We make pool equipment on our own lines and sell it through dealers, who also service it. We need a robotic pool cleaner for owners of private in-ground pools. They want the floor, walls and waterline scrubbed and the dirt taken out, without vacuuming by hand or loading the pool's own filter. The owner drops the robot in, switches it on, hauls it out by its cable and handle, and empties it at the poolside, often alone and with wet hands.

The robot works in chlorinated or salt water at 10 to 35 °C and dries in full sun. It runs from our existing control box, through our existing floating cable. We can pay for tooling where the volume repays it. Dealers have ordinary screwdrivers.

| Need | Target or limit |
|---|---|
| Volume | 30,000 a year |
| Pool | up to 12 m long, 3 m deep |
| Size, length × width × height | at most 480 × 460 × 360 mm |
| Dry mass, without cable | at most 10 kg |
| Supply (given) | 30 V DC, 150 W at most |
| Cable (given) | three cores, 7 mm diameter, 15.2 m long |
| Travel speed | at least 0.15 m/s |
| Water through the filter | at least 12 m³/h |
| Debris held | 1.13 kg (2.5 lb), at least 3.5 litres |
| Finest grit held | 0.15 mm |
| Emptying the filter | by one person, without tools |
| Lifting by the handle, still full of water | 240 N |
| Draining once lifted out | mostly empty in 30 s |
| Electrical parts | IP68 |
| Factory cost, without box and cable | at most €140 |

**Design reasoning**

**What the pool asks of the robot**

Three cases set the sizes.

- **On a wall**, the robot must press itself on and carry its wet weight by grip.
- **At the poolside**, it hangs from its handle with about 16 litres of water inside: (8 + 16) kg × 9.81 ≈ 240 N.
- **At 3 m depth**, every seal sees 0.3 bar.

Power is tight. The pump motor takes 24 V × 3.4 A = 82 W and two drive motors take 2 × 24 V × 1 A = 48 W. That makes 130 W of the 150 W.

**Flooded hull, grip and filter: the main choices**

| Question | Chosen | Alternative | Why it loses |
|---|---|---|---|
| Where the water stops | flooded hull, one sealed motor block | sealed hull | 16 litres of air needs about 16 kg of ballast; the limit is 10 kg in all |
| Grip | a track on each side | two driven wheels, two idle | only about half the pressing force would reach driven wheels |
| Brush drive | from the front wheels | its own motor | one more motor, shaft seal and bridge against the cost limit |
| Filter | basket lifted out from above | bag under the floor | the owner would have to turn the wet robot over |

The axles stand 294 mm apart and 68 mm above the floor. With the brush, the robot is 431 mm long. The hubcaps make it 410 mm wide, and the outlet cowl 323 mm high.

**Moving the water and pressing on the wall**

Water enters a 230 × 30 mm floor slot, rises through a duct and falls into the basket. It leaves through the mesh, the pump and a cowl that points up and to the rear. The duct's mouth is 160 × 18 mm. At an estimated 14.5 m³/h, or 4.0 litres/s, the water passes it at 1.4 m/s.

The impeller is 60 mm across with a 22 mm hub. Its blades rise 12 mm in 72°, which is 60 mm per turn. At 2,800 rpm that gives 2.8 m/s through 2,450 mm², or 25 m³/h without slip. The estimate therefore assumes 59 % of the ideal, and needs a test.

The cowl's mouth is about 1,900 mm², so the jet pushes with 4.0 kg/s × 2.1 m/s ≈ 8 N, about 7 N of it toward the wall. Four foam floats lift 0.64 litre × 9.81 ≈ 6 N, and bring the wet weight to an estimated 5 N. At a friction of 0.6, the jet's press on the wall carries 4 N. The rest must come from suction under the floor and, while the nose points up, from the jet's 5 N push along the wall. At the waterline, the half of the robot that is out weighs 40 N, so suction must press with (40 − 4 − 5) / 0.6 ≈ 52 N. This isn't shown, and the floor slot, 98 mm ahead of the middle, would by then draw air. The robot must turn back sooner, with little more than its brush out.

**One pinion for drive and brush**

Each rear wheel has a moulded 54-tooth ring gear, driven by a 14-tooth pinion of module 2. The ratio is 3.86, so a 110 rpm gear motor turns the wheel at 28.5 rpm. At the band's middle radius of 62.5 mm this gives 0.19 m/s.

The same pinion in the front wheel's ring gear drives a brush half at 110 rpm. One wheel mould and one pinion mould thus serve all four corners.

| Torque at one rear wheel | N m |
|---|---|
| Brush: 0.3 × 3.86 / 0.85 | 1.4 |
| Half the robot out of the water and drained, 40 N on two tracks: 20 N × 0.0625 m | 1.3 |
| Cable drag, assumed 10 N in all: 5 N × 0.0625 m | 0.3 |
| Needed | 3.0 |
| Available: 1.5 × 3.86 × 0.85 | 4.9 |

Each bridge limits its motor to 1.2 A, so it puts at most 1.8 N m into its pinion. That is 1.8 / 0.014 = 129 N on 10.9 mm wide teeth, or about 18 MPa at the root with a form factor of 0.33. Acetal's fatigue strength when wet must still be set against this. The pinion's hub runs in its own bush, so the motor shaft is spared the side load.

The track is moulded about 1 % short and stretched on, without a tensioner. Its 3.8 mm teeth lie in 44 grooves in each wheel. Rails on the side frame back the runs between the wheels.

The brush tips sweep 0.7 mm below the treads and stand 0.7 mm ahead of the tracks. They touch the floor, and reach a wall first.

**Keeping the electrics dry**

All three motors and the control board sit in one housing, closed by 16 screws on a gasket. The 3.1 mm gasket is squeezed by 0.8 mm, or 26 %. Each drive shaft has one twin-lip seal, good for 0.5 bar. The pump shaft has two, with grease between them.

The side frames' collars centre the housing's seal bosses, so pinion and motor share one axis. The block's own screws have play in their holes, and are tightened only once the frames are on.

The cable passes a slotted strain relief, a clamp that squeezes the jacket, and a grommet. It runs round a peg to a keyed plug under a cap with an O-ring. Inside the block, the pump's plug cannot enter a drive motor's header.

**Emptying with wet hands**

The lid swings 90° on two 4 mm pins. A sprung plate carries its latch: 5° of bend over a 51 mm lever draws the hook back 4.4 mm, against 3.8 mm of engagement. The basket then lifts straight out. It holds about 4 litres behind 525 cm² of 100 micron cloth.

Four screws hold the handle. The 240 N pull lies level with the lower two, so each of these may take 120 N. The stress in the handle is estimated at 14 MPa.

Three flapped drains, each with about 1,460 mm² of slots, empty the hull. Two 6 mm weep holes drain the rear corners.

**Materials and processes at 30,000 a year**

This volume repays moulds, so draft and even walls shape nearly every piece.

| Pieces | Material | Process | What it asks |
|---|---|---|---|
| Shell, lid, handle, cowl, latch, side panels | ASA, for sun | injection moulding | slides for windows and hooks |
| Chassis, side frames, motor housing and base, impeller, clevises, cable clamp and cap | PP-GF30, for stiffness in water | injection moulding; the cap is then drilled and tapped | cored bosses, ribs |
| Basket, cover, duct, flow guide, hubcaps, brush cores | PP | injection moulding | draft |
| Wheels, pinions, wheel bushes, centre support | acetal | injection moulding | tapered teeth and bores |
| Pinion bushes, thrust discs | HDPE | injection moulding | plain round cores |
| Tracks, strain relief | TPU | injection moulding | endless track, parted at mid-width |
| Brush mats, grommet | TPE | injection moulding | jaws or split halves |
| Flaps, block gasket | EPDM | press moulding | barbs that strip |
| Mesh | PP cloth | die cutting, then welding | flat panels |
| Motor brackets; wheel retainers | galvanised; stainless steel | stamping | flat blanks, simple bends |
| Brush shafts | stainless steel | turning, milling | four flats |
| Floats | foam | sawing; the rear pair is also drilled | straight sections |
| Control board | FR4 | etching, soldering, varnishing | all plugs on one face |

Motors, shaft seals, connectors, gland, sealing rings, pins, washer and screws are bought.

**Building and opening it**

1. Fit the flaps and duct to the chassis.
2. Close the motor block, fit the impeller and flow guide, and set the block in loosely.
3. Add the centre support, brushes, side frames, pinions and wheels, then screw the block down.
4. Lay the cable, then add floats and basket.
5. Screw on the shell with its finished lid.
6. Stretch on the tracks, then snap on hubcaps and panels.

To open the hull, a dealer removes the panels, hubcaps and tracks, and then four shell screws between the wheels. All screws fit an ordinary cross-head driver.

**Check against the brief**

| Target | Verdict |
|---|---|
| 30,000 a year | the processes suit it; cycle times to be worked out |
| Pool 12 m long, 3 m deep | shaft seals met, 0.5 against 0.3 bar; with the box at mid-length, 15.2 − 6 − 3 = 6.2 m of cable is left for the pool's width, still to be given, and the way to the box; wall climbing to be tested, waterline not shown |
| Size | met: 431 × 410 × 323 mm against 480 × 460 × 360 mm |
| Mass | met on paper: 8 kg planned, 8.6 kg estimated from the pieces, against 10 kg |
| Supply | 130 W rated, 139 W with both drives at their current limit; whether cable and board losses fit in the last 11 W must be worked out |
| Cable | met: clamp, grommet and gland take 7 mm; the clamp's hold in hauling to be tested |
| Speed | met on the floor: 0.19 against 0.15 m/s; on a wall to be tested |
| Flow | to be tested: 14.5 m³/h estimated |
| Debris | volume met, about 4 against 3.5 litres; 1.13 kg to be tested |
| Grit | cloth met, 0.10 against 0.15 mm; bypass to be tested |
| Emptying | met: latch, lid, basket and its cover open by hand |
| Handle, 240 N | to be tested |
| Draining | to be tested |
| IP68 | to be tested on the closed block |
| Pool water to 35 °C, sun | wetted metal is 316 stainless, the shell ASA; corrosion, ageing in chlorine and the block's heat to be tested |
| Cost | not costed, to be done before tooling; shared wheels and pinions, no brush motor and no tensioner serve it |

The weak spots, of which all but the last stay open:

- Shell and lid close the suction room on laps, not rubber. Some water, including that through the weep holes, bypasses the filter. If grit gets through, the laps need a seal and the weep holes flaps.
- At full torque the track's slack run can lose its tension, as 4.9 / 0.0625 = 78 N exceeds 2 × 30 N of preload. The track needs more stretch or a tensioner, and tooth skipping must be tested.
- Wall grip has little margin. The suction must be calculated, and a lip round the floor slot or foam added if it falls short.
- Pinions and ring gears are both acetal, so their wear in gritty water must be tested.
- Opening the hull means stretching the tracks on again.

design.py (build123d, millimetres) builds the pieces and their assembly, and ends with product, the parts list, where each made piece names the folder of its shop programs. Its other words: bodies: what moves as one, the first standing still; joins: how the copies of a body hold; joints: a tree, each at 0 in the pose drawn; after: joints that move first; holds_by: the pair that keeps a setting, or hand, or load; stops: copies that meet at the end of a range; couples: gears, screws, belts and cables; rolls: how it runs on the floor; cables: drawn only; order: each copy with the way it comes from, and how far; show: about six seconds of the product at work; comes_out: pulls right out; along: threaded on before the wire is fixed; limbs: a latch, tab or flap that bends as part of its piece; carries: the load of its use; yearly: how many are made in a year; spec: the ratings, loads, sizes and flows of such a product; drives: what moves each axis; tools: tool points with their payload. Part 1 of 4:

FILE: design.py
"""Tracked robotic pool cleaner. x runs across to its left, y to the rear, z up; the origin lies on the floor between the axles."""
import math
from functools import cache

from build123d import *


DRAFT, FINE_DRAFT, SHUT_OFF = 1, 0.6, 3  # degrees: walls; ribs, bosses and bores; where the halves of a mould shut on each other
SIDES = (1, -1)  # left, right
PILOT = {2.9: 2.3, 3.5: 2.8, 4.2: 3.3}  # cored holes for thread-forming screws
CLEAR = {2.9: 3.2, 3.5: 3.9, 4.2: 4.6}

# Running gear. Widths are measured outward from the side frame's inner face.
AXLE_Y, AXLE_Z, FRAME_X = 147, 68, 145
RIM_R, BAND, TREAD_H = 61, 3, 4
STRETCH = 2.3  # each end of the track is moulded so much short of its wheel: 1 % of stretch, about 30 N in each run
TRACK_FROM, TRACK_TO = 12, 55
GROOVES, RUN_TEETH = 44, 33  # grooves in a wheel; track teeth from axle to axle
TOOTH_FROM, TOOTH_TO, TOOTH_H, DRUM_R = 19.8, 44.5, 3.8, 57  # the wheel's shoulder and the hubcap guide the teeth
MODULE, RING_TEETH, PINION_TEETH, SHIFT, BACKLASH = 2, 54, 14, 0.3, 0.4
GEAR_FROM, WEB_FROM, WEB_TO, DRUM_TO, HUB_FROM, HUB_TO = 5, 17, 19.5, 45, 15, 45
RATIO = RING_TEETH / PINION_TEETH
CENTRES = MODULE * (RING_TEETH - PINION_TEETH) / 2
BRUSH_DROP, DRIVE_DROP = 45, 15  # degrees by which each pinion lies below its axle, ahead of it
BRUSH_Y, BRUSH_Z = -AXLE_Y - CENTRES * math.cos(math.radians(BRUSH_DROP)), AXLE_Z - CENTRES * math.sin(math.radians(BRUSH_DROP))
DRIVE_Y, DRIVE_Z = AXLE_Y - CENTRES * math.cos(math.radians(DRIVE_DROP)), AXLE_Z - CENTRES * math.sin(math.radians(DRIVE_DROP))
STUB_D, WHEEL_BUSH_D, PINION_HUB_D, PINION_BUSH_D, SLEEVE_D, SLEEVE_TO = 20, 25, 14, 18, 24, -10.5
COLLAR_D, COLLAR_TO = 36, -22  # round each sleeve; the rear one reaches through the chassis and centres the motor block
CRUSH_RIBS, CRUSH_W, CRUSH_H = 6, 0.8, 0.3  # in a moulded pilot bore: they take up its scatter, and leave no play
SHAFT_D, SHAFT_FLATS, SHAFT_END, SHAFT_GRIP = 8, 6, -5.5, 9.5  # drive and brush shafts: a square end, and the length that a pinion grips
KEY = (2.4, 3, 8)  # a bush's key: depth, width and length
PLATE, CUP_R, CUP_TO, FRAME_HALF = 3, 62.6, 11, RIM_R - TOOTH_H - 1.8
RAIL_HALF, RAIL_T, RAIL_TO, CROSS_RIB = 71, 3, 44, 48  # rails back the track between the wheels
CAP_FACE, CAP_LEDGE, CAP_EDGE_R, CAP_RIBS, CAP_HOOKS = 60, 48.3, 50, 20, 4
CAP_SPIGOT, HOOK_W, BARB_W, BARB = 5, 11, 7, 1.5  # the hubcap's ribs reach into the drum; its hooks and the panel's clips catch by BARB
PANEL_FACE, PANEL_BACK, PANEL_HALF, PANEL_ARC, PANEL_WALL = 53.5, 46.5, 60.3, 66, 2.4
PANEL_CLIPS, CLIP_V, CLIP_SEAT, CLIP_TOOTH = [(u, way) for u in (-86, 86) for way in SIDES], FRAME_HALF - RAIL_T, 7.5, 9
FRAME_SCREWS, FRAME_BOSS = [(-AXLE_Y, 38), (-114, -28), (-62, 0), (62, 0), (130, -36), (140, 38)], 9.5
FRAME_PILOT, FRAME_SLOT, FRAME_PLAY = FRAME_SCREWS[4], FRAME_SCREWS[1], 1.2  # one boss of the chassis places a frame and one in a slot clocks it; the others have play

# Brushes, measured outward from the centre line.
BRUSH_R, MAT_R, CORE_R, MAT_FROM, MAT_TO = 40.4, 22.5, 20, 5.5, 133
BLADE_ROWS, BLADE_LONG, BLADE_STEP, BLADE_SHIFT, BLADE_T = 16, 44, 58, 5, 2
MAT_SEAM, MAT_TABS, TAB_W, TAB_GAP = 45, (19, 45, 90, 120), 5, 1
CORE_FROM, CORE_TO, CORE_WEB, BRUSH_SHAFT_LONG, ANCHOR = 4.9, 133.8, 70, 36, (12, 2, 5)
DISC_D, DISC_T, RETAINER_D, RETAINER_T, MAT_KEYS = 47, 2.4, 30, 1.5, 4
SUPPORT_T, TRUNNION_D, SUPPORT_SCREWS = 4, 9, (-168, -142)

# Shell and lid. A level is (height at y = 0, rise to the rear, half width, front, rear, fullness in front, fullness behind, taper, bow of the front).
FOOT = (75, 0, 224, -206, 212, 4.6, 5.6, 0.6, 0)
WAIST = (163.5, 0.028, 174.5, -199.5, 194, 4.2, 5.6, 0.7, 0)
SHOULDER = (233.6, 0.17, 144.5, -186, 173, 5, 5.7, 1, 0)
SEAM = (243, 0.147, 141, -178, 171, 5.5, 5.7, 1, 0)
LID_BELLY = (263.5, 0.121, 129.5, -168, 159, 9, 5.8, 0.5, 17)
LID_CREASE = (283.6, 0.089, 109, -146.5, 146, 11, 4.7, 0.8, 14)
LID_FIELD = (280, 0.089, 83, -95, 126, 6, 6, 0.65, 0)
SKIN, BAND_PROUD, LID_GAP = 2.6, 2.4, 0.15
WELL_IN, LID_LIP, LIP_DEEP = (11, 3.6), (-78, 115), 3  # the deck's width at the sides and ends; from where to where the lid's inner lip dips into the well, and how deep
SKIRT_Z, CHIN_Z, TAIL_Z = 146, 83, 120
RECESS = [(116, 68, -196), (118, 74, -181), (123, 80, -169), (132, 85, -161), (146, 89, -155), (165, 93, -150), (198, 98, -144.5), (232, 103, -140)]  # height, half width, back
RECESS_R, RECESS_BACK = 20, -141.3
SCALLOP = [(-250, 0.25, 0.7, 0, 0), (-82, 0.2, 0.73, 0, 0), (-55, 0.18, 0.77, 1, 0), (0, 0.14, 0.84, 1, 0), (80, 0.12, 0.88, 1, 0), (115, 0.13, 0.9, 1, 0), (137, 0.22, 0.9, 1, 0), (152, 0.42, 0.89, 1, 0.2), (165, 0.52, 0.87, 1, 1),
           (250, 0.52, 0.87, 1, 1)]  # y; the hollow's lower and upper edge as parts of the band's height; how proud the band and the hollow's floor stand
FORK = [-101.7, (-97, 200), (-90, 175), -86.5]  # corners of the handle's two prongs; the first and the last lie on its edges
FORK_ROOT, FORK_MIDDLE, FORK_R, FORK_BEVEL, HANDLE_T = -121.8, 186.7, 11, (7, 8, 3.5), 3.2  # the bevel is so wide at the root, above and below
BOSS_X, GRIP_Z, RIB_END, RIB_T, GUSSET = 113, 171.5, 11, 3.6, 22  # the ribs run on beyond each boss as gussets
GRIP_RIBS = {189: -175.5, GRIP_Z: -175}  # the two ribs that run into the handle's bosses: height and back edge; they end RIB_END deeper
HANDLE_SCREWS, HATCH = [(s * BOSS_X, z) for s in SIDES for z in GRIP_RIBS], (BOSS_X, 14, 196)
BULKHEAD_Y, BULKHEAD_T, BULKHEAD_TOP = -156, 4, 230
WELL_FRONT, HULL_FRONT, HULL_REAR, HULL_IN = -121, -126.5, 175.5, 2.1  # the inner face of the shell's wall lies HULL_IN inside the suction room's outline
SHELL_SCREWS = [(s * 160.5, y) for s in SIDES for y in (-77.5, 77.5)]  # a driver reaches them between the wheels
HINGE_X, HINGE_Y, HINGE_Z, ARM_W, KNUCKLE_D, LID_SWING, FIN, ARM_TOP = 64, 166.5, 245, 20, 9, 90, 3.4, 300
ARM_EDGE, ARM_THROAT, ARM_WEB = [(100, ARM_TOP), (102, 268), (125, 231.5), (151, 231.5)], 140, (129, 237)  # a goose neck's outer edge and the back of its throat; the place and lower edge of the web between its fins
CLEVIS_SEAT, CLEVIS_T, CLEVIS_SCREW, HINGE_PIN = 234, 4, 19, (4, 28)
CLEVIS_RIB, CLEVIS_RIB_BACK, CLEVIS_EAR_R = (2.8, 6), 5, 4  # a rib behind each clevis boss ties it to the rear wall; the ears are rounded clear of the shell's skin
BADGE_BACK, BADGE_HALF, BADGE_Z, PADDLE_Y, PADDLE_HALF, PADDLE_Z = -113.5, 45.5, 243, -146.5, 41, 207
LATCH_T, LATCH_Y, LATCH_Z, LATCH_SWING, HOOK_Z, HOOK_HALF = 1.8, -131, 270.2, 5, 219.3, 14  # the plate bends between its bosses and its paddle: 5 degrees draw the hook 4.4 back
LATCH_SCREWS, CUP_D, CUP_Z, LATCH_VENT = [(s * 19, -120) for s in SIDES], 12, 250.5, (0, -128)  # two cups under the lid take the latch's bosses
LATCH_FLOOR, CUP_FLOOR, SCREW_SEAT, HOOK_REACH, HOOK_BAY = 267.9, 256, 253.5, 3.4, 4.4
VENTS, BLEEDS, BLEED = (-80, -72), [(s * 111, -154.4, 226) for s in SIDES], (3.6, -14, 3)  # air holes in the lid and in the deck
PUMP_Y, PLINTH, COWL_T, COWL_PEAK, COWL_HOOK_X, COWL_CATCH, COWL_PEGS = 78, 3, 2.4, (73, 323), 42, 283, [(-42, 61), (42, 61)]
RELIEF_X, RELIEF_Y, RELIEF_D, RELIEF_TOP, RELIEF_FOOT, CABLE_Z, CABLE_D = -134, -195.5, 22, 181, 120, 99, 7

FLOOR_Z, RIM_Z, TUB_HALF, TUB_REAR, TUB_R, TUB_WALL, NOSE_Y, NOSE_Z = 14, 150, 145.2, 162, 14, 3, -183.5, 83
INLET_W, INLET_L, INLET_Y, INLET_Z, DUCT_TOP, DUCT_MOUTH, DUCT_WALL, DUCT_SCREW_X = 230, 30, -98, 21, 180, (172, 30), 2.2, 125
FLAP_T, NUB_D, NUB_GRIP, DRAIN_FLAP, DRAIN_NUBS, CHECK_FLAP, CHECK_NUBS, CHECK_NUB_Y = 1.5, 4, 3, (96, 42, 4.5), (-36, 0, 36), (168, 26.5, 3.4), (-72, -24, 24, 72), -108
FLOOR_FLAP_X, FLOOR_FLAP_Y, DRAIN_TOP, DRAIN_NUB_Z, DRAIN_SLOT, DRAIN_SLOTS = 52, -48, 202, 195, (9, 24), 7
CRADLE_Y, FLOOR_RIB = (-55, -15), 20
WEEP_D, WEEPS = 6, [(s * 126, 152) for s in SIDES]  # in the floor's rear corners, which are lowest as the robot hangs by its handle
LUG, LUG_PLAY, SIDE_LUGS, FRONT_LUGS = (5.5, 2.6, 6), 0.3, (-50, 15, 80), (-96, -32, 32, 96)  # a rim lug: its rib's width at the floor, its thickness and its height
RELIEF_EAR, EAR_Z, EAR_T, CLAMP_Y, CABLE_X, PEG = (13, 22), 96, 4, -145, -128, (-112, 24)
CLAMP_SCREW, CLAMP_RIBS, CLAMP_T, CLAMP_BITE, SLOT_W, GROMMET = 8.5, 6, 3.5, 0.7, 11, (15, 8.4)  # the clamp's ribs and the chassis's each bite so far into the cable
CLAMP_Z = CABLE_Z + CABLE_D / 2
FLOAT_SECTION, FLOAT_LONG = [(0, 0), (23, 0), (23, 16), (7.7, 50), (2, 50), (0, 48)], 140
REAR_FLOAT = [(-42, -18), (42, -18), (42, 1.5), (22, 18), (-22, 18), (-42, 1.5)]  # its plan, bevelled to clear the shell's corner
REAR_FLOAT_H, REAR_FLOAT_X, REAR_FLOAT_Y, FLOAT_PEGS, FLOAT_PEG = 74, 82, 153.5, [(-18, 9), (18, 9)], (5, 30, 4.5)  # a peg's diameter and length, and its hole
BASKET_FLOOR, PORCH_Z, BASKET_TOP = 70, 172, 250  # the floor; the porch's underside, where the sloping back ends; a level above the rim
BASKET_HALF, BASKET_FRONT, BASKET_REAR, PORCH_Y = (98, 114), (-62, -71), (-5, 77, 83), (-118.5, -120)  # at those levels, from below
BASKET_WALL, BASKET_R, NOTCH_R, LEAD_IN, MESH_T, MESH_LAP, MESH_SUNK = 2.2, 6.5, 52, 1.5, 0.3, 4, 0.6
PORCH_RIM, RIM_ARC, BASKET_RIM, RIM_RISE = 190, [(-112, 190), (-96, 215), (-68, 230.9)], 237, 0.09  # the rim is level round the porch, follows the hood's arc, and then rises with the lid
HOOD_HALF, HOOD_ARC, HOOD_R, FLANGE = 107.8, [(-118.5, 191), (-109, 217), (-85, 235.4)], 6, (3.5, 2.6)  # the cover's flange: width and thickness
COLLAR_HALF, COLLAR_FRONT, COLLAR_REAR, COLLAR_R, COLLAR_NOTCH, COLLAR_TOP, RIB_LAP = 113.5, -79.3, 85.7, 11, 49, 253, 3  # the lid's rib dips into the collar by RIB_LAP
SIDE_LIP, OPENING, SKIRT = (-58, 73, 6), 7.9, (30, 5)  # a lip on each side of the collar: from, to and height. The opening lies so far inside the collar; the skirt under it: from and depth
COVER_GRIP_HALF, COVER_GRIP_Y, COVER_GRIP_Z = 84, (-116, -91), 248
CATCH_Y, CATCH_Z, CATCH_HALF, CATCH_RIBS, CATCH_PROUD = -33.5, (212, 222), 9, 6, 2.8
SIDE_WINDOW = [(-48, 79), (-18, 79), (59, 177), (62, 196), (-53, 196)]
FRONT_WINDOW, FLOOR_WINDOW = [(7, 79), (82, 79), (90, 157), (7, 157)], [(-82, -52), (82, -52), (82, -15), (-82, -15)]
REAR_WINDOW, BACK_WINDOW = [(58, 181), (96, 181), (101, 233), (58, 233)], [(7, 9), (86, 9), (95, 122), (61, 122), (54, 72), (24, 44), (7, 40)]  # the back's is measured up its slope

# Motor block
SPLIT_Z, FLANGE_T, BLOCK_WALL, BASE_T, GASKET_W, GASKET_H, GROOVE_W, GROOVE_H, GROOVE_AT = 30, 4, 3.5, 4, 2.1, 3.1, 3.4, 2.3, 3.6
BAR_HALF, BAR_WIDE, BAR_TOP = 117.6, 28.5, 80  # the room of the two drives
STEM_HALF, STEM_FRONT, STEM_TOP = 46, 4, 62  # the room of the board
TOWER_R, TOWER_TOP = 43.6, 206  # the room of the pump motor
BLOCK_SCREWS = [(s * x, y) for s in SIDES for x, y in ((127.5, DRIVE_Y + 23), (127.5, DRIVE_Y - 23), (112, 148), (48, 148), (104, 69), (58, 66), (57, 26))] + [(0, 148), (0, -7)]
BLOCK_FEET, FOOT_HOLE = [(s * x, y) for s in SIDES for x, y in ((80, 148), (50, -6))], 4.4  # the holes are wide, so that the side frames place the block
GEARBOX_X, GEARBOX_D, GEARBOX_LONG, CAN_LONG, GEARBOX_PCD, BRACKET_T, BRACKET_HOLES, BRACKET_FOOT, BRACKET_W = 113, 36, 39.5, 57, 28, 1.2, (10, 22), 17, 53
GEARBOX_THREAD, GEARBOX_NOSE, BRACKET_DROP, BRACKET_BORE, BRACKET_HOLE = 7, (22, 7), 16, 22.6, 3.6  # the nose centres the gearbox in the bore behind its seal; the bracket only holds it there
SEAL_D, SEAL_W, SEAL_X, PUMP_SEAL_Z, SEAL_BOSS_D = 24, 7, 120.5, 202.5, 31  # seats of rotary shaft seals DIN 3760 8 x 24 x 7; the pump has two, with grease between them
PUMP_FACE, PUMP_CAN_D, PUMP_CAN, PUMP_FLANGE_D, PUMP_FLANGE, PUMP_PCD, PUMP_PILOT = 194, 60, 82, 78, 11, 69, 26
IMPELLER_Z, IMPELLER_H, IMPELLER_D, IMPELLER_HUB, IMPELLER_BLADES, BLADE_SWEEP, BLADE_RISE, IMPELLER_SEAT = 224, 22, 60, 22, 4, 72, 12, 14
GUIDE_Z, GUIDE_TOP, GUIDE_BORE, GUIDE_VANES, GUIDE_PCD, GUARD_BARS = 226, 277, 63, 11, 79, 16
PUMP_BOLTS, GUIDE_EARS, GUIDE_LAP = 0, 45, 4  # degrees: no ear of the guide stands in the basket's way. The lid's collar laps the guide by GUIDE_LAP
SOCKET_X, SOCKET_Y, SOCKET_Z, SOCKET_SCREW, SOCKET_BORE, CAP_H = -72, 116, 97, 28, 12, 42
CAP_RING, CAP_RING_Z, CAP_SKIRT = (34, 2.5), -5, 12  # an O-ring round the turret's neck; the cap's skirt squeezes it by a fifth, however tight its screws are
TURRET_D = CAP_RING[0] + 1.6 * CAP_RING[1]
GLAND_D, GLAND_THREAD, GLAND_RING, RING_SEATED = 16, 8, (20, 1.5), 1.2  # M16 x 1.5, gland and socket alike; each is screwed down on a flat sealing ring
BOARD_W, BOARD_L, BOARD_Y, BOARD_Z, BOARD_T = 84, 72, 44, 59, 1.6  # it hangs face down under the housing's roof, so that all is plugged before the base goes on
BOARD_HOLES = [(u * (BOARD_W / 2 - 4.5), v) for u in SIDES for v in (-31.5, 0)]
BOARD_PLUGS = {"supply": (-20, 28), "pump": (20, 28), "left": (-35, 14), "right": (35, 14)}
PLUG_PITCH, HEADER_H, PLUG_H = 3.96, 3.2, 16.5  # JST VH, for the supply and the pump
DRIVE_PITCH, SHROUD_H, DRIVE_PLUG_H, DRIVE_PLUGS = 2.5, 7, 9.8, ("left", "right")  # JST XH, for the gear motors: no plug fits a socket of another kind

ALONG_X, ALONG_Y = {1: (0, 90, 0), -1: (0, -90, 0)}, {1: (-90, 0, 0), -1: (90, 0, 0)}  # turns that point z along an axis
CUT, KEEP = Mode.SUBTRACT, Mode.INTERSECT


def lean(height, draft=DRAFT):
    return abs(height) * math.tan(math.radians(draft))


def polar(r, degrees):
    return r * math.cos(math.radians(degrees)), r * math.sin(math.radians(degrees))


class Pad(BasePartObject):
    """A drafted block that stands on z = 0, or hangs from it if its height is negative."""

    def __init__(self, width, length, height, r=0, draft=FINE_DRAFT, mode=Mode.ADD):
        with BuildPart() as pad:
            for z, less in ((0, 0), (height, lean(height, draft))):
                with BuildSketch(Plane.XY.offset(z)):
                    RectangleRounded(width - 2 * less, length - 2 * less, max(r - less, 0.3)) if r else Rectangle(width - 2 * less, length - 2 * less)
            loft(ruled=True)
        super().__init__(pad.part, mode=mode)


class Post(BasePartObject):
    """A drafted round boss or bore that stands on z = 0, or hangs from it if its height is negative."""

    def __init__(self, d, height, draft=FINE_DRAFT, mode=Mode.ADD):
        post = Solid.make_cone(d / 2, d / 2 - lean(height, draft), abs(height)) if draft else Solid.make_cylinder(d / 2, abs(height))
        super().__init__(post if height > 0 else post.rotate(Axis.X, 180), mode=mode)


class Pin(Post):
    """A plain hole, as a core pin leaves it."""

    def __init__(self, d, depth):
        super().__init__(d, depth, 0, CUT)


def tub(half, front, rear, z, height, r, draft):
    """A drafted body on the suction room's plan: its front corners are tighter than its rear ones."""
    with BuildPart() as body:
        for level, less in ((z, 0), (z + height, lean(height, draft))):
            with BuildSketch(Plane((0, (front + rear) / 2, level))) as plan:
                Rectangle(2 * (half - less), rear - front - 2 * less)
                for end, radius in ((0, r - 8), (-1, r)):
                    fillet(plan.vertices().group_by(Axis.Y)[end], radius - less)
        loft(ruled=True)
    return body.part


def turned(*profile):
    """The body of a (radius, height) profile round z."""
    with BuildPart() as body:
        with BuildSketch(Plane.XZ):
            Polygon(*profile, align=None)
        revolve(axis=Axis.Z)
    return body.part


def prism(plane, corners, start, end, r=0):
    """The body of an outline on a plane, between two distances along the plane's normal."""
    with BuildPart() as body:
        with BuildSketch(plane.offset(start)) as outline:
            Polygon(*corners, align=None)
            if r:
                fillet(outline.vertices(), r)
        extrude(amount=end - start, dir=plane.z_dir)
    return body.part


def box(x0, x1, y0, y1, z0, z1):
    return Solid.make_box(abs(x1 - x0), abs(y1 - y0), abs(z1 - z0), Plane((min(x0, x1), min(y0, y1), min(z0, z1))))


def under(z, rise):
    """All below the plane that passes y = 0 at height z and rises to the rear."""
    return prism(Plane.YZ, [(-320, -60), (320, -60), (320, z + 320 * rise), (-320, z - 320 * rise)], -320, 320)


def flatted(d, flat, start, end):
    """A shaft or bore along z with a flat at x = flat."""
    with BuildPart() as shaft:
        with BuildSketch(Plane.XY.offset(start)):
            Circle(d / 2)
            with Locations((flat + d / 2, 0)):
                Rectangle(d, d, mode=CUT)
        extrude(amount=end - start)
    return shaft.part


def squared(d, flats, start, end):
    """A shaft or bore along z with four flats."""
    with BuildPart() as shaft:
        with BuildSketch(Plane.XY.offset(start)):
            Circle(d / 2)
            Rectangle(flats, flats, mode=KEEP)
        extrude(amount=end - start)
    return shaft.part


# ---- Shell, lid and handle ----

def spot(level, angle, wider, longer):
    """The point of a level's outline at an angle round its middle."""
    z, rise, half, front, rear, full_front, full_rear, taper, bow = level
    u, v = polar(1, angle)
    n = full_front if v < 0 else full_rear
    across, along = (w / (abs(u) ** n + abs(v) ** n) ** (1 / n) for w in (u, v))
    y = (front + rear) / 2 + along * ((rear - front) / 2 + longer - bow * across ** 2 * (v < 0))
    return Vector(across * (half + wider) * (1 - taper * (0.04 * along + 0.07 * along ** 2)), y, z + rise * y)


def closed(points):
    """A smooth closed curve through points, in four lengths."""
    count, quarter, twice = len(points), len(points) // 4, points + points
    way = lambda k: ((twice[k + 1] - twice[k - 1]) * 8 - twice[k + 2] + twice[k - 2]) / 12
    return Wire([Edge.make_spline(twice[k:k + quarter + 1], [way(k), way(k + quarter)], parameters=list(range(quarter + 1)), scale=False) for k in range(0, count, quarter)])


def round_the_body(count):
    return [90 + 360 * k / count for k in range(count)]


def ring(level, wider=0.0, longer=None, higher=0.0, toward=None, part=0.0, count=48):
    """The flat outline of a level, or of the skin part of the way toward another."""
    other, points = toward or level, []
    z, rise = (a + (b - a) * part for a, b in zip(level[:2], other[:2]))
    for angle in round_the_body(count):
        a, b = (spot(one, angle, wider, wider if longer is None else longer) for one in (level, other))
        at = a + (b - a) * part
        points.append(Vector(at.X, at.Y, z + higher + rise * at.Y))
    return closed(points)


def band_line(edge, step, sunk=False):
    """A line round the raised band, which carries the handle's edges on to the rear and has a long hollow in each flank."""
    points = []
    for angle in round_the_body(80):
        y = spot(WAIST, angle, 0, 0).Y
        (y0, *a), (y1, *b) = next(pair for pair in zip(SCALLOP, SCALLOP[1:]) if y < pair[1][0])
        low, high, band, floor = (u + (v - u) * (y - y0) / (y1 - y0) for u, v in zip(a, b))
        proud = BAND_PROUD * (floor if sunk else band)
        foot, head = (spot(one, angle, proud, proud / 3) for one in (WAIST, SHOULDER))
        points.append(foot + (head - foot) * ({"foot": 0, "low": low, "high": high, "head": 1}[edge] + step))
    return closed(points)


@cache
def skin(inset=0.0):
    """The shell's outer body, or that body less a wall."""
    if inset:
        return Solid.make_loft([ring(FOOT, -inset, None, -inset), ring(WAIST, -inset), ring(SHOULDER, -inset), ring(SEAM, -0.6 * inset, None, -inset)], ruled=True)
    return Solid.make_loft([ring(FOOT, count=80), ring(WAIST, toward=FOOT, part=0.075, count=80), band_line("foot", 0), band_line("low", 0), band_line("low", 0.03, True), band_line("high", -0.14, True),
                            band_line("high", 0), band_line("head", 0), ring(SHOULDER, toward=SEAM, part=0.2, count=80), ring(SEAM, count=80)], ruled=True)


@cache
def recess(grow=0.0):
    """The hand recess behind the handle."""
    with BuildPart() as room:
        for z, half, back in RECESS:
            down = max(0, min(1, (150 - z) / 32))  # the wall turns into the floor
            with BuildSketch(Plane.XY.offset(z - grow * down)):
                with Locations((0, back + grow * (1 - 0.7 * down ** 2) - 60)):
                    RectangleRounded(2 * (half + grow * (1 - 0.5 * down ** 2)), 120, RECESS_R + grow / 2)
        loft(ruled=True)
    return room.part


def recess_round():
    """What rounds the edge of the hand recess below the handle; it runs out behind the handle."""
    edge = [(RECESS[0][1] - 5, RECESS[0][0], -80)] + [(half, z, way) for (z, half, _), way in zip(RECESS[1:6], (-58, -34, -22, -14, -12))]  # x, z, and the outward direction
    def line(wider, sunk=0.0, y=None):
        half = [(x + u, z + v) for x, z, way in edge for u, v in [polar(wider if z < RIM_Z else -1, way)]]
        return Wire.make_polygon([(x, y or skin().find_intersection_points(Axis((x, -300, z), (0, 1, 0)))[0][0].Y + sunk, z) for x, z in half + [(-x, z) for x, z in half[::-1]]])
    return Solid.make_loft([line(-5, y=-185), line(-0.5, 3.4), line(0.7, 0.9), line(3, -0.3), line(3, y=-215)], ruled=True)


@cache
def underside():
    """All below the shell's lower edge: chin, wheel arches, tail and the notch for the cable."""
    def arch(top, *chin):
        return [(-300, 0), (300, 0), (300, SKIRT_Z), (top, SKIRT_Z), *chin, (-top, SKIRT_Z), (-300, SKIRT_Z)]
    with BuildPart() as below:
        add(prism(Plane.XZ, arch(167.5, (118, CHIN_Z), (-83, CHIN_Z), (-123, 123), (-152, 123)), 0, 300, 14))
        add(prism(Plane.XZ, arch(163, (138, TAIL_Z), (-138, TAIL_Z)), -300, 0, 14))
        with Locations((RELIEF_X, RELIEF_Y, 100)):
            Post(RELIEF_D + 9, 59, SHUT_OFF)
    return below.part


def grille():
    """The honeycomb of the rear drain: the places of its cells."""
    return [(16 * (k - (count - 1) / 2), 174 + 13.5 * row) for row, count in enumerate((7, 8, 9, 10)) for k in range(count)]


def between_bosses(y):
    """The places of the webs that tie the handle's bosses in pairs."""
    return [Location((s * BOSS_X, y, sum(GRIP_RIBS) / 2), ALONG_Y[1]) for s in SIDES]


def shell_cores():
    """What passes through the shell from the front (handle bosses and ribs, latch window) and from the rear (grille)."""
    with BuildPart() as front:
        with Locations(*[Location((x, BULKHEAD_Y - 1.6, z), ALONG_Y[-1]) for x, z in HANDLE_SCREWS]):
            Post(CLEAR[4.2], -7, 0)
        with Locations(*[Location((x, -290, z), ALONG_Y[1]) for x, z in HANDLE_SCREWS]):
            Post(14.4, 290 + BULKHEAD_Y - 1.2)
        with Locations(*between_bosses(-290)):
            Pad(6.8, 12, 290 + BULKHEAD_Y - 3.5)
        for x, z in HANDLE_SCREWS:
            with Locations(Location((x, -290, z), ALONG_Y[1])):
                Pad(2 * GUSSET + 8, RIB_T + 2.8, 291 + GRIP_RIBS[z] + RIB_END)
        with Locations(Location((0, -290, HOOK_Z - 5.35), ALONG_Y[1])):
            Pad(2 * HOOK_HALF + 7, 15, 156, 2)
    with BuildPart() as rear:
        with BuildSketch(Plane.XZ.offset(-HULL_REAR - 1.5)):
            with Locations(*grille()):
                RegularPolygon(7, 6, rotation=30)
        extrude(amount=-110)
    return front.part, rear.part


def well():
    """The opening in the deck, through which the basket goes."""
    with BuildPart() as opening:
        add(Solid.extrude(Face(ring(SEAM, -WELL_IN[0], -WELL_IN[1], -SKIN - 0.4)), (0, 0, 12)))
        with Locations((0, (WELL_FRONT + HINGE_Y) / 2, 200)):
            Pad(262, HINGE_Y - WELL_FRONT, 100, 16, 0, KEEP)
        with Locations(*[(s * HINGE_X, HINGE_Y - 4, 263.5) for s in SIDES]):  # the hinge arms stop here
            Pad(ARM_W + 2, 8, 10, draft=0)
    return opening.part


def heel():
    """What the seam's curve takes off the shell's rear rim; its crest is flat, so that the lid slides on from the front."""
    return box(-150, 150, HINGE_Y - 2, HINGE_Y + 20, HINGE_Z, 300).cut(under_lid(0)).fuse(box(-150, 150, HINGE_Y - 12, HINGE_Y + 15, HINGE_Z + 21.6, 290))


def clevis_screws():
    return [(s * HINGE_X + u * CLEVIS_SCREW, HINGE_Y) for s in SIDES for u in SIDES]


def make_shell():
    with BuildPart() as inside:
        add(tub(TUB_HALF + 0.6, HULL_FRONT - 0.6, HULL_REAR + 0.6, 280, RIM_Z - 280, TUB_R + 1, 0.52))  # the wall that closes the suction room above the chassis
        add(tub(TUB_HALF - HULL_IN, HULL_FRONT + HULL_IN, HULL_REAR - HULL_IN, RIM_Z - 1, 135, TUB_R - 2, 0.52), mode=CUT)
        with Locations((0, HULL_REAR, RIM_Z - 1)):
            Pad(DRAIN_FLAP[0] + 12, 20, DRAIN_TOP - RIM_Z + 1.3, mode=CUT)
        with Locations(*[(s * HATCH[0], HULL_FRONT, RIM_Z - 1) for s in SIDES]):  # the driver reaches the handle's screws through these
            Pad(HATCH[1], 12, HATCH[2] - RIM_Z + 1, draft=0.52, mode=CUT)
        with Locations(*[(s * (REAR_FLOAT_X + u), HULL_REAR - 5, 280) for s in SIDES for u in (8, 19)]):  # ribs that hold the rear floats down
            Pad(2.6, 7.4, RIM_Z + REAR_FLOAT_H + 0.3 - 280, draft=0.52)
        with Locations(*[(s * 130, BULKHEAD_Y, BULKHEAD_TOP) for s in SIDES]):  # bulkheads for the handle, from the recess to the flank
            Pad(92, BULKHEAD_T, -68, draft=0.52)
        with Locations(*[(s * BOSS_X + u * (HATCH[1] / 2 + 3.5), (BULKHEAD_Y + HULL_FRONT) / 2, BULKHEAD_TOP) for s in SIDES for u in SIDES]):  # webs that tie them to the wall
            Pad(3, HULL_FRONT - BULKHEAD_Y + 2, -66, draft=0.52)
        with Locations(*[(x, y, 215) for x, y in SHELL_SCREWS]):
            Post(9, RIM_Z - 215)
        with Locations(*[(x, y, RIM_Z) for x, y in SHELL_SCREWS]):
            Post(PILOT[4.2] + 0.2, 66, mode=CUT)
        with Locations(*[(x, y, 280) for x, y in clevis_screws()]):
            Post(7.6, CLEVIS_SEAT - 280)
            with Locations((0, CLEVIS_RIB_BACK)):  # the ribs carry the open lid against its stop
                Pad(*CLEVIS_RIB, CLEVIS_SEAT - 280, draft=0.52)
        with Locations(*[(x, y, CLEVIS_SEAT) for x, y in clevis_screws()]):
            Post(PILOT[3.5] + 0.1, 27.5, mode=CUT)
    with BuildPart() as label:  # the shallow field in the chin
        add(prism(Plane.XZ, [(-52, 97), (52, 97), (59, 140), (-59, 140)], 185, 220, 9))
        add(prism(Plane.YZ, [(FOOT[3] + 0.9, FOOT[0]), (WAIST[3] + 0.9, WAIST[0] + WAIST[1] * WAIST[3]), (-150, 160), (-150, FOOT[0])], -80, 80), mode=CUT)
    with BuildPart() as shell:
        add(skin())
        add(skin(SKIN).cut(recess(SKIN)).cut(inside.part), mode=CUT)
        for cutter in (label.part, recess(), recess_round(), underside(), well(), heel(), *shell_cores()):
            add(cutter, mode=CUT)
        with Locations(*BLEEDS):
            Post(*BLEED, CUT)
    return shell.part


def handle_body(out):
    """The handle's face (out = 1), its back (0), or a skin between: it is hollowed under a lip in front."""
    rows = [(-0.12, 0.2, 3.4), (0.3, 0.2, 3.7), (0.62, 1, 4.7), (0.88, 3, 7), (1.1, 1.2, 4)]  # part of the way up; how far back and face stand ahead of the shell
    return Solid.make_loft([ring(WAIST, 0.2 + (HANDLE_T - 0.2) * out, back + (face - back) * out, 0, SHOULDER, up) for up, back, face in rows])


def handle_outline():
    """The handle seen from the side, with its fork."""
    on = lambda level, y: (y, level[0] + level[1] * y)
    with BuildPart() as outline:
        with BuildSketch(Plane.YZ):
            with BuildLine():
                upper, lower = ((FORK_ROOT + FORK_R + u, FORK_MIDDLE + v) for u, v in (polar(FORK_R, 107), polar(FORK_R, -107)))
                Polyline(upper, FORK[1], on(SHOULDER, FORK[0]), on(SHOULDER, -280), on(WAIST, -280), on(WAIST, FORK[3]), FORK[2], lower)
                ThreePointArc(lower, (FORK_ROOT, FORK_MIDDLE), upper)
            make_face()
        extrude(amount=240, both=True)
    return outline.part


def fork_bevel():
    """The flank's hollow runs out in the handle, as a bevel round the left fork."""
    face = handle_body(1)
    def line(widths, x=None, sunk=0.0):
        root, above, below = (FORK_R + width for width in widths)
        bow = [(FORK_ROOT + FORK_R + root * u, FORK_MIDDLE + (above if v > 0 else below) * v) for angle in range(100, 261, 20) for u, v in [polar(1, angle)]]
        tails = [[(y + on, z + way * (width - FORK_R + on * rise)) for on in (8, -3)] for (y, z), way, width, rise in ((FORK[1], 1, above, 0.16), (FORK[2], -1, below, 0.05))]
        points = [Vector(x or face.find_intersection_points(Axis((300, y, z), (-1, 0, 0)))[0][0].X - sunk, y, z) for y, z in tails[0] + bow + tails[1][::-1]]
        return Wire([Edge.make_spline(points, parameters=[-2.4, -1.2, 0, *[0.4 * k for k in range(1, 9)], 4.8, 6]), Edge.make_line(points[-1], points[0])])
    inner = (-1, -1, -1)
    return Solid.make_loft([line(inner, 130), line(inner, sunk=1.5), line(FORK_BEVEL, sunk=-0.15), line(FORK_BEVEL, 190)], ruled=True)


def relief_room():
    """Clears the handle's lower lip behind the strain relief."""
    with BuildPart() as room:
        with Locations((RELIEF_X, RELIEF_Y - 30, RIM_Z)):
            Pad(RELIEF_D + 0.4, RELIEF_D + 60, RELIEF_TOP - RIM_Z, RELIEF_D / 2, 0)
    return room.part


def make_handle():
    bevel = fork_bevel()
    with BuildPart() as lip:  # the upper edge turns back to the shell
        add(box(-200, 200, -220, -138, 180, 230) - under(SHOULDER[0] - 2.4, SHOULDER[1]))
        add(Solid.make_loft([ring(WAIST, 0.3, 0.3, 0, SHOULDER, up) for up in (0.8, 1.2)]), mode=CUT)
    with BuildPart() as back:  # ribs that fill the grip, and bosses that reach the shell's bulkheads
        for z, edge in GRIP_RIBS.items():
            with Locations(Location((0, -210, z), ALONG_Y[1])):
                Pad(2 * (BOSS_X + GUSSET), RIB_T, 210 + edge + RIB_END)
            add(prism(Plane.XY, [(-BOSS_X, edge + RIB_END + 1), (-70, edge), (70, edge), (BOSS_X, edge + RIB_END + 1)], z - RIB_T, z + RIB_T), mode=CUT)
        with Locations(Location((0, -210, 161.5), ALONG_Y[1])):
            Pad(172, 2.2, 28)
        with Locations(*[Location((x, -210, 175.2), ALONG_Y[1]) for x in range(-84, 85, 28)]):
            Pad(2, 28, 28)
        with Locations(*[Location((x, -210, z), ALONG_Y[1]) for x, z in HANDLE_SCREWS]):
            Post(11.4, 210 + BULKHEAD_Y - 1.2)
        with Locations(*between_bosses(-210)):
            Pad(4, 12, 210 + BULKHEAD_Y - 4)
        with Locations(*[Location((x, BULKHEAD_Y, z), ALONG_Y[-1]) for x, z in HANDLE_SCREWS]):
            Post(PILOT[4.2] + 0.2, 50, mode=CUT)
    with BuildPart() as handle:
        add(handle_body(1))
        add(handle_outline(), mode=KEEP)
        add(handle_body(0).cut(back.part).cut(lip.part), mode=CUT)
        for cutter in (bevel, bevel.mirror(Plane.YZ), relief_room()):
            add(cutter, mode=CUT)
    return handle.part


def lid_top(higher=0.0):
    """The plane of the lid's crease, with its origin over the pump."""
    return Plane((0, PUMP_Y, LID_CREASE[0] + LID_CREASE[1] * PUMP_Y + higher), x_dir=(1, 0, 0), z_dir=(0, -LID_CREASE[1], 1))


def cowl_outline(plane, grow):
    with BuildSketch(plane) as outline:
        Polygon((-59 - grow, -28 - grow), (59 + grow, -28 - grow), (54 + grow, 33 + grow), (-54 - grow, 33 + grow), align=None)
        fillet(outline.vertices(), 13 + grow)
    return outline.sketch


@cache
def dome(inset=0.0):
    """The lid's outer body, or that body less a wall: a gently bowed front between square shoulders, and a dished top inside their crease."""
    line = lambda level, wider, longer, higher: ring(level, wider, longer, higher, count=80)
    with BuildPart() as body:
        add(Solid.make_loft([line(SEAM, 1 - 0.9 * inset, 0.5 - 0.9 * inset, -1.5 - inset / 4), line(LID_BELLY, -0.75 * inset, None, -0.65 * inset), line(LID_CREASE, -0.45 * inset, None, -inset)]))
        add(Solid.make_loft([line(LID_FIELD, 0, None, -inset), line(LID_CREASE, -1.5 - inset / 2, None, 0.2 - inset)], ruled=True), mode=CUT)
    return body.part


def plinth(inset=0.0):
    """The cowl's plinth, which blends into the lid and has a round shoulder, or the room under it."""
    rows = [(-5 - 1.6 * inset, 8.4 - inset / 2), (PLINTH - inset, 1.5 - inset / 2)] if inset else [(-4.8, 13.5), (-3.4, 10), (-1, 7.8), (2.8, 5.2), (4.4, 3.7), (PLINTH + COWL_T - 0.2, 1.9)]  # height above the crease, and how much wider than the cowl
    with BuildPart() as body:
        loft([cowl_outline(lid_top(up), grow) for up, grow in rows], ruled=True)
    return body.part


def badge_outline(grow=0.0, foot=225):
    """The latch's plate seen from above."""
    half = [(BADGE_HALF + 1.5 + grow, -182), (BADGE_HALF - 4 + grow, -146), (BADGE_HALF - 9.5 + grow, BADGE_BACK + grow)]
    return prism(Plane.XY, half + [(-x, y) for x, y in half[::-1]], foot, 300, 7 + grow)


def lid_notch():
    return prism(Plane.XZ, [(-104, 205), (104, 205), (91, BADGE_Z), (-91, BADGE_Z)], 152, 260, 11)


def under_lid(gap=LID_GAP):
    """All below the seam, raised by a gap. Behind the hinge the seam curves round it, so that the lid opens without a wider gap."""
    slope = math.degrees(math.atan(SEAM[1]))
    r = (SEAM[0] + SEAM[1] * HINGE_Y - HINGE_Z) * math.cos(math.radians(slope)) + gap
    heel = [(HINGE_Y + u, HINGE_Z + v) for angle in (90 + slope, 85, 70) for u, v in [polar(r, angle)]]
    with BuildPart() as below:
        with BuildSketch(Plane.YZ):
            with BuildLine():
                ThreePointArc(*heel)
                Polyline(heel[2], (320, heel[2][1]), (320, -60), (-320, -60), (-320, heel[0][1] - SEAM[1] * (heel[0][0] + 320)), heel[0])
            make_face()
        extrude(amount=320, both=True)
    return below.part


def lid_lip():
    """The rib inside the lid's edge: it stands on the deck in front, and laps the well's edge along the sides."""
    wall = lambda inset, way: Solid.make_loft([ring(SEAM, -inset + way * lean(up + LIP_DEEP), -inset + way * lean(up + LIP_DEEP), up) for up in (-LIP_DEEP - (way < 0), 30 + (way < 0))], ruled=True)
    with BuildPart() as lip:
        add(wall(WELL_IN[0] + 0.5, 1))
        add(wall(WELL_IN[0] + 2.1, -1), mode=CUT)
        add(box(-200, 200, RECESS_BACK - 4, LID_LIP[1], 200, 300), mode=KEEP)
        add(under_lid() & box(-200, 200, -200, LID_LIP[0], 0, 300), mode=CUT)
        add(dome(SKIN / 2).fuse(under(SEAM[0] + 2, SEAM[1])), mode=KEEP)
    return lip.part


def pump_notch(r, narrow, wide):
    """The bay that the basket leaves for the pump; it widens from the one height to the other."""
    r += lean(wide - narrow, FINE_DRAFT)
    with BuildPart() as bay:
        with Locations((0, PUMP_Y + 60, wide)):
            Pad(2 * r, 2 * (60 + r), narrow - wide, r - 0.5)
    return bay.part


def collar_outline(grow, start, end):
    """The plan of the collar on the basket's cover, as a body that narrows from the one height to the other."""
    with BuildPart() as body:
        with Locations((0, (COLLAR_FRONT + COLLAR_REAR) / 2, start)):
            Pad(2 * (COLLAR_HALF + grow), COLLAR_REAR - COLLAR_FRONT + 2 * grow, end - start, COLLAR_R + grow)
        add(pump_notch(COLLAR_NOTCH - grow, start, end), mode=CUT)
    return body.part


def arm_fins():
    """The left hinge arm's three fins and their web, not yet cut to the goose neck."""
    foot = ARM_EDGE[-1][1] - 1
    with BuildPart() as fins:
        with Locations((HINGE_X, (ARM_EDGE[0][0] + HINGE_Y) / 2 + 2, ARM_TOP)):
            with GridLocations((ARM_W - FIN) / 2 + 0.2, 0, 3, 1):
                Pad(FIN, HINGE_Y - ARM_EDGE[0][0] + 10, foot - ARM_TOP, draft=0.52)
        with Locations((HINGE_X, ARM_WEB[0], ARM_TOP)):
            Pad(ARM_W - FIN, 2.6, ARM_WEB[1] - ARM_TOP, draft=0.52)
    return fins.part


def goose_neck():
    """The left hinge arm seen from the side: it reaches round the shell's rear rim to its pin. Above the seam its fins run on into the lid's rear wall."""
    r = KNUCKLE_D / 2
    with BuildPart() as arm:
        with BuildSketch(Plane.YZ.offset(HINGE_X)) as neck:
            over = [(y, SEAM[0] + SEAM[1] * y - 1) for y in (ARM_THROAT, HINGE_Y + 6)]
            Polygon(*ARM_EDGE, (HINGE_Y + 1, HINGE_Z - r + 0.3), (HINGE_Y + 1, HINGE_Z), (ARM_THROAT, HINGE_Z), *over, (HINGE_Y + 6, ARM_TOP), align=None)
            for corner, radius in ((ARM_EDGE[1], 22), (ARM_EDGE[2], 14), (ARM_EDGE[3], 8), ((ARM_THROAT, HINGE_Z), 3.5)):
                fillet(neck.vertices().sort_by_distance((*corner, 0))[0], radius)
            with Locations((HINGE_Y, HINGE_Z)):
                Circle(r)
                Circle(HINGE_PIN[0] / 2 - 0.02, mode=CUT)
        extrude(amount=ARM_W, both=True)
    return arm.part


def brow_room():
    """What lies ahead of the lid's share of the hand recess; the latch's hook passes down a bay behind its paddle."""
    with BuildPart() as room:
        with Locations((0, RECESS_BACK - 60, 212)):
            Pad(203, 120.6, 64, RECESS_R)
            Pad(2 * HOOK_HALF + 3.2, 120.6 + 2 * HOOK_BAY, 64, 1.5)
    return room.part

def make_lid():
    arm = goose_neck() & arm_fins()
    with BuildPart() as inside:
        add(collar_outline(-BASKET_WALL - 0.3, 300, 240))  # the rib that closes the basket
        add(collar_outline(-BASKET_WALL - 2.6, 239, 301), mode=CUT)
        add(under(COLLAR_TOP - RIB_LAP, RIM_RISE), mode=CUT)
        collar, mouth = GUIDE_BORE / 2 + 2.5, GUIDE_TOP - GUIDE_LAP
        with Locations((0, PUMP_Y)):  # the collar round the flow guide's top
            add(turned((collar + 0.5, mouth), (collar + 1.9, mouth), (collar + 2.2, 300), (collar - 0.3, 300), (collar, mouth + 0.8)))
        with Locations(*[(s * (COWL_HOOK_X + 1.4), PUMP_Y, 300) for s in SIDES]):
            Pad(2.6, 18, COWL_CATCH - 300)
        add([arm, arm.mirror(Plane.YZ)])
    with BuildPart() as brow:  # the top of the hand recess's back wall, and the latch's seat behind it
        with Locations((0, RECESS_BACK + 2.6 - 60, 275)):
            Pad(210, 121, -62, RECESS_R + 2.6)
            Pad(2 * HOOK_HALF + 8, 121 + 2 * HOOK_BAY, -62, 4)
        add(badge_outline(3, LATCH_FLOOR - 2.4))
        with Locations(*[(x, y, LATCH_FLOOR) for x, y in LATCH_SCREWS]):
            Post(CUP_D + 0.4, CUP_Z - LATCH_FLOOR)
        add(brow_room(), mode=CUT)
    with BuildPart() as brow_front:
        with Locations((0, RECESS_BACK + 1.3 - 60, 212)):
            Pad(206, 120, 64, RECESS_R + 1.3, 0)
    with BuildPart() as lid:
        add(dome())
        add(plinth())
        add(dome(SKIN).fuse(plinth(SKIN)).cut(inside.part).cut(brow.part), mode=CUT)
        add(box(-7, 7, SEAM[4] - 1.5, SEAM[4] + 0.6, HINGE_Z, HINGE_Z + 24))  # a land at the heel for the gate
        for cutter in (under_lid(), lid_notch(), badge_outline(0.5, LATCH_FLOOR), badge_outline(0.5) & box(-60, 60, -190, RECESS_BACK - 2, 200, 300)):
            add(cutter, mode=CUT)
        add(lid_lip() - brow_front.part)
        necks = (arm & under_lid(2)) - box(0, 100, ARM_THROAT, 200, HINGE_Z + 10, ARM_TOP)
        add([necks, necks.mirror(Plane.YZ)])
        loft([cowl_outline(lid_top(PLINTH + up), 0.75 + up / 20) for up in (0, COWL_T)], mode=CUT)  # the cowl lies flush in the plinth
        with Locations(lid_top(PLINTH).location * Location((0, 33, 0))):  # room for the cowl's gate
            Pad(6, 2.6, COWL_T + 1, draft=-6, mode=CUT)
        with Locations((0, PUMP_Y, GUIDE_TOP)):
            Post(GUIDE_BORE - 2, 30, 13, CUT)  # it narrows to the cowl's throat
        with Locations(*[(s * (COWL_HOOK_X - 1.9), PUMP_Y, 280) for s in SIDES]):
            Pad(4.6, 14, 20, mode=CUT)
        with Locations(*[(x, y, 286) for x, y in COWL_PEGS]):
            Pin(3.95, 8)
        with Locations(*[(0, y, 266) for y in VENTS], (*LATCH_VENT, 260)):
            Pin(3.5, 12)
        with Locations(*[(x, y, LATCH_FLOOR) for x, y in LATCH_SCREWS]):
            Post(8.1, CUP_FLOOR - LATCH_FLOOR, mode=CUT)
        with Locations(*[(x, y, CUP_Z) for x, y in LATCH_SCREWS]):
            Post(7.8, SCREW_SEAT - CUP_Z, mode=CUT)
            Pin(CLEAR[3.5], CUP_FLOOR - CUP_Z)
    return lid.part


def oval(front, back, half, inset=0.0, past=0.0):
    """A section of the hood, between two points on the centre line."""
    plane = Plane((front + back) / 2, x_dir=(1, 0, 0), z_dir=Vector(1, 0, 0).cross((back - front).normalized())).offset(past)
    return closed([plane.from_local_coords(((half - inset) * u * r, ((back - front).length / 2 - inset) * v * r, 0))
                   for k in range(24) for u, v in [polar(1, 90 + 15 * k)] for r in [(abs(u) ** 3 + abs(v) ** 3) ** (-1 / 3)]])


def hood(inset=0.0, past=0.0):
    """The cowl's hood, from its foot to the slanted mouth; with an inset, the water's way through it."""
    foot = lid_top(PLINTH + 1 - 2 * bool(inset)).origin
    rear = Vector(0, PUMP_Y + 30.5, foot.Z + 5 + 2 * bool(inset))
    return Solid.make_loft([oval(foot + (0, -27.5, -2.6), foot + (0, 32, 3), 35, inset), oval(Vector(0, 59, 309), rear + (0, 0.8, -0.9 - inset / 3), 32.6, inset), oval(Vector(0, *COWL_PEAK), rear, 30, inset, past)])


def hood_blend():
    """The fillet between the plate and the hood's flanks; it runs out toward the front and the rear."""
    rows = [(-0.2, 41), (0.5, 38), (1.8, 36), (4, 34.6), (7, 32.6)]  # height above the plate, half width
    return Solid.make_loft([oval(*(lid_top(PLINTH + COWL_T + up).from_local_coords((0, y, 0)) for y in (up - 25, 28 - 2 * up)), half) for up, half in rows])


def make_cowl():
    with BuildPart() as cowl:
        loft([cowl_outline(lid_top(PLINTH + up), grow) for up, grow in ((0, 0.6), (COWL_T, 0.5))], ruled=True)
        add(hood())
        add(hood_blend())
        add(hood(2.2, 0.05), mode=CUT)
        for s in SIDES:  # hooks
            add(prism(Plane.XZ, [(s * x, z) for x, z in ((COWL_HOOK_X - 1.7, 295), (COWL_HOOK_X - 1.5, COWL_CATCH - 3), (COWL_HOOK_X - 0.7, COWL_CATCH - 3), (COWL_HOOK_X + 1.1, COWL_CATCH - 0.5),
                                                          (COWL_HOOK_X + 1.1, COWL_CATCH - 0.05), (COWL_HOOK_X + 0.15, COWL_CATCH - 0.05), (COWL_HOOK_X + 0.15, 295))], -PUMP_Y - 6.6, -PUMP_Y + 6.6))
        with Locations(*[(x, y, 292.5) for x, y in COWL_PEGS]):
            Post(3.8, -6)
    return cowl.part


def make_latch():
    """Badge plate, paddle and hook in one. It is screwed to the lid at its rear edge, and its plate is the spring."""
    with BuildPart() as inside:
        with Locations((0, PADDLE_Y + 1.4, 280)):
            Pad(2 * PADDLE_HALF + 1, 3.4, PADDLE_Z - 281, draft=0.52)
        add(prism(Plane.XZ, [(-PADDLE_HALF + 0.5, PADDLE_Z), (PADDLE_HALF - 0.5, PADDLE_Z), (PADDLE_HALF + 0.4, 300), (-PADDLE_HALF - 0.4, 300)], 100, 200, 9), mode=KEEP)
        with Locations(*[(s * (PADDLE_HALF - 2), PADDLE_Y - 12, 280) for s in SIDES]):
            Pad(2.8, 27, BADGE_Z + 0.5 - 280, draft=0.52)
        with Locations(*[(x, y, 275) for x, y in LATCH_SCREWS]):
            Post(7.9, CUP_FLOOR - 275)
        with Locations(*[(x, y, CUP_FLOOR) for x, y in LATCH_SCREWS]):
            Post(PILOT[3.5] + 0.1, 12, mode=CUT)
    with BuildPart() as latch:
        add(dome())
        add(badge_outline(foot=BADGE_Z), mode=KEEP)
        add(dome(LATCH_T), mode=CUT)
        add(inside.part & dome(LATCH_T / 2).fuse(box(-60, 60, -160, -130, 200, 246)))
        root, tip = PADDLE_Y + 2, (RECESS_BACK + HOOK_REACH, HOOK_Z - 1.4)
        add(prism(Plane.YZ, [(root, HOOK_Z), (tip[0], HOOK_Z - 0.5), tip, (tip[0] - 1.4, HOOK_Z - 2.6), (root, HOOK_Z - 2.9)], -HOOK_HALF, HOOK_HALF))
        with BuildPart():  # ramps that lead the hook in, right to its tip
            with Locations((0, *tip)):
                with GridLocations((2 * HOOK_HALF - 1.6) / 4, 0, 5, 1):
                    Pad(1.6, 20, PADDLE_Z - tip[1])
            add(prism(Plane.YZ, [(root, tip[1]), tip, (root, PADDLE_Z + 0.5)], -20, 20), mode=KEEP)
    return latch.part


# ---- Tracks, wheels and brushes. Each lies with z pointing outward, along its axle. ----

def gear_outline(teeth, root, tip, play):
    """Involute teeth, the first along +x; play is added to each tooth's thickness."""
    pitch = MODULE * teeth / 2
    base, involute = pitch * math.cos(math.radians(20)), lambda a: math.tan(a) - a
    half = (MODULE * (math.pi / 2 + 2 * SHIFT * math.tan(math.radians(20))) + play) / (2 * pitch) + involute(math.radians(20))
    start = max(base, root)
    flank = [(r, math.degrees(half - involute(math.acos(base / r)))) for r in (start, (start + tip) / 2, tip)]
    with BuildSketch() as outline:
        with BuildLine():
            for k in range(teeth):
                up, down, on = ([polar(r, 360 * n / teeth + way * a) for r, a in flank] for n, way in ((k, -1), (k, 1), (k + 1, -1)))
                ThreePointArc(*up)
                Line(up[2], down[2])
                ThreePointArc(*down[::-1])
                ThreePointArc(down[0], polar(root, 360 * (k + 0.5) / teeth), on[0]) if root < base else Line(down[0], on[0])
        make_face()
    return outline.sketch


def gear_body(teeth, root, tip, play, start, end):
    """Teeth with draft: they have their size at the start, and grow thinner and shorter toward the end."""
    less = lean(end - start, FINE_DRAFT)
    with BuildPart() as body:
        loft([Location((0, 0, z)) * gear_outline(teeth, root - off, tip - off, play - 2 * off) for z, off in ((start, 0), (end, less))], ruled=True)
    return body.part


def round_the_track(count, r):
    """Places at even steps along the middle of the track's band, r from the axles' line, each with +x pointing out of the loop. The first is at one end."""
    run, bend, places = 2 * (AXLE_Y - STRETCH), math.pi * (RIM_R + BAND / 2), []
    for k in range(count):
        half, along = divmod(run + bend / 2 + 2 * (run + bend) * k / count, run + bend)
        angle = 90 + 180 * max(along - run, 0) / bend
        x, y = polar(r, angle)
        places.append(Rot(0, 0, 180 * half) * Location((x + run / 2 - min(along, run), y), angle))
    return places


def make_track():
    """Drawn as moulded: each end lies STRETCH inside its wheel's ribs."""
    teeth, outer = 2 * RUN_TEETH + GROOVES, RIM_R + BAND
    with BuildPart() as tread:
        add(prism(Plane.XY, [(-1, -3.2), (TREAD_H, -1.3), (TREAD_H, 1.3), (-1, 3.2)], TRACK_FROM + 0.5, TRACK_TO - 1))
        add(prism(Plane.XZ, [(-1, TRACK_FROM + 0.5), (0.5, TRACK_FROM + 0.5), (TREAD_H, TRACK_FROM + 2.5), (TREAD_H, TRACK_TO - 6), (0, TRACK_TO - 1), (-1, TRACK_TO - 1)], -5, 5), mode=KEEP)
    with BuildPart() as track:
        with BuildSketch(Plane.XY.offset(TRACK_FROM)):
            SlotCenterToCenter(2 * (AXLE_Y - STRETCH), 2 * outer)
            SlotCenterToCenter(2 * (AXLE_Y - STRETCH), 2 * RIM_R, mode=CUT)
        extrude(amount=TRACK_TO - TRACK_FROM)
        with Locations(*round_the_track(teeth // 2, outer)):
            add(tread.part)
        with Locations(*round_the_track(teeth, RIM_R)):
            add(prism(Plane.XY, [(0.5, 2.1), (-TOOTH_H, 1.4), (-TOOTH_H, -1.4), (0.5, -2.1)], TOOTH_FROM, TOOTH_TO))
    return track.part


def key(d, seat, way, play=0.0):
    """The key that stands on a bush's flange, or with some play its keyway."""
    with BuildPart() as rib:
        with Locations((0, d / 2 - 0.2, seat)):
            Pad(KEY[1] + play, KEY[0] + play, way * (KEY[2] + play))
    return rib.part


def make_wheel():
    ring_r, bore, rim, hook = MODULE * RING_TEETH / 2, WHEEL_BUSH_D / 2, CUP_R - 3, CAP_EDGE_R + 0.05
    with BuildPart() as gaps:  # the ring gear's gaps are the teeth of an outside gear
        add(gear_body(RING_TEETH, ring_r - MODULE * (0.8 - SHIFT), ring_r + MODULE * (1.2 + SHIFT), BACKLASH / 2, GEAR_FROM, WEB_FROM))
        Post(2 * ring_r - 10, WEB_FROM, 0, CUT)
    with BuildPart() as wheel:
        add(turned((bore, HUB_FROM), (bore + 2.9, HUB_FROM), (bore + 3, WEB_FROM), (ring_r - 3, WEB_FROM), (ring_r - 3, GEAR_FROM), (rim - 0.15, GEAR_FROM), (rim, WEB_FROM), (RIM_R, WEB_FROM), (RIM_R, WEB_TO),
                   (DRUM_R, WEB_TO), (DRUM_R - 0.25, DRUM_TO), (DRUM_R - 1.75, DRUM_TO), (DRUM_R - 2, WEB_TO), (bore + 2.9, WEB_TO), (bore + 2.5, HUB_TO), (bore - lean(HUB_TO - HUB_FROM, FINE_DRAFT), HUB_TO)))
        add(gaps.part, mode=CUT)
        with Locations((0, 0, WEB_TO)):
            with PolarLocations(RIM_R - 2.5, GROOVES, 180 / GROOVES):
                Pad(5, 3.6, DRUM_TO - WEB_TO, draft=0.52)
            with PolarLocations((bore + DRUM_R) / 2, 8, 22.5):
                Pad(DRUM_R - bore - 2, 2, 16)
            with PolarLocations(hook + 1.3, CAP_HOOKS):
                Pad(2.6, HOOK_W, CAP_LEDGE + 4 - WEB_TO, draft=0.52)
        with PolarLocations(0, CAP_HOOKS):
            add(prism(Plane.XZ, [(CAP_EDGE_R - BARB, CAP_LEDGE + 0.05), (hook + 1, CAP_LEDGE + 0.05), (hook + 1, CAP_LEDGE + 4), (hook + 0.6, CAP_LEDGE + 4), (CAP_EDGE_R - BARB, CAP_LEDGE + 0.6)], -BARB_W / 2, BARB_W / 2))
        add(key(WHEEL_BUSH_D, HUB_FROM, 1, 0.2), mode=CUT)
        with Locations((0, 0, WEB_FROM)):  # windows through which the hooks' barbs are formed
            with PolarLocations(hook - 3, CAP_HOOKS):
                Pad(6, HOOK_W + 0.4, WEB_TO - WEB_FROM, draft=0, mode=CUT)
    return wheel.part
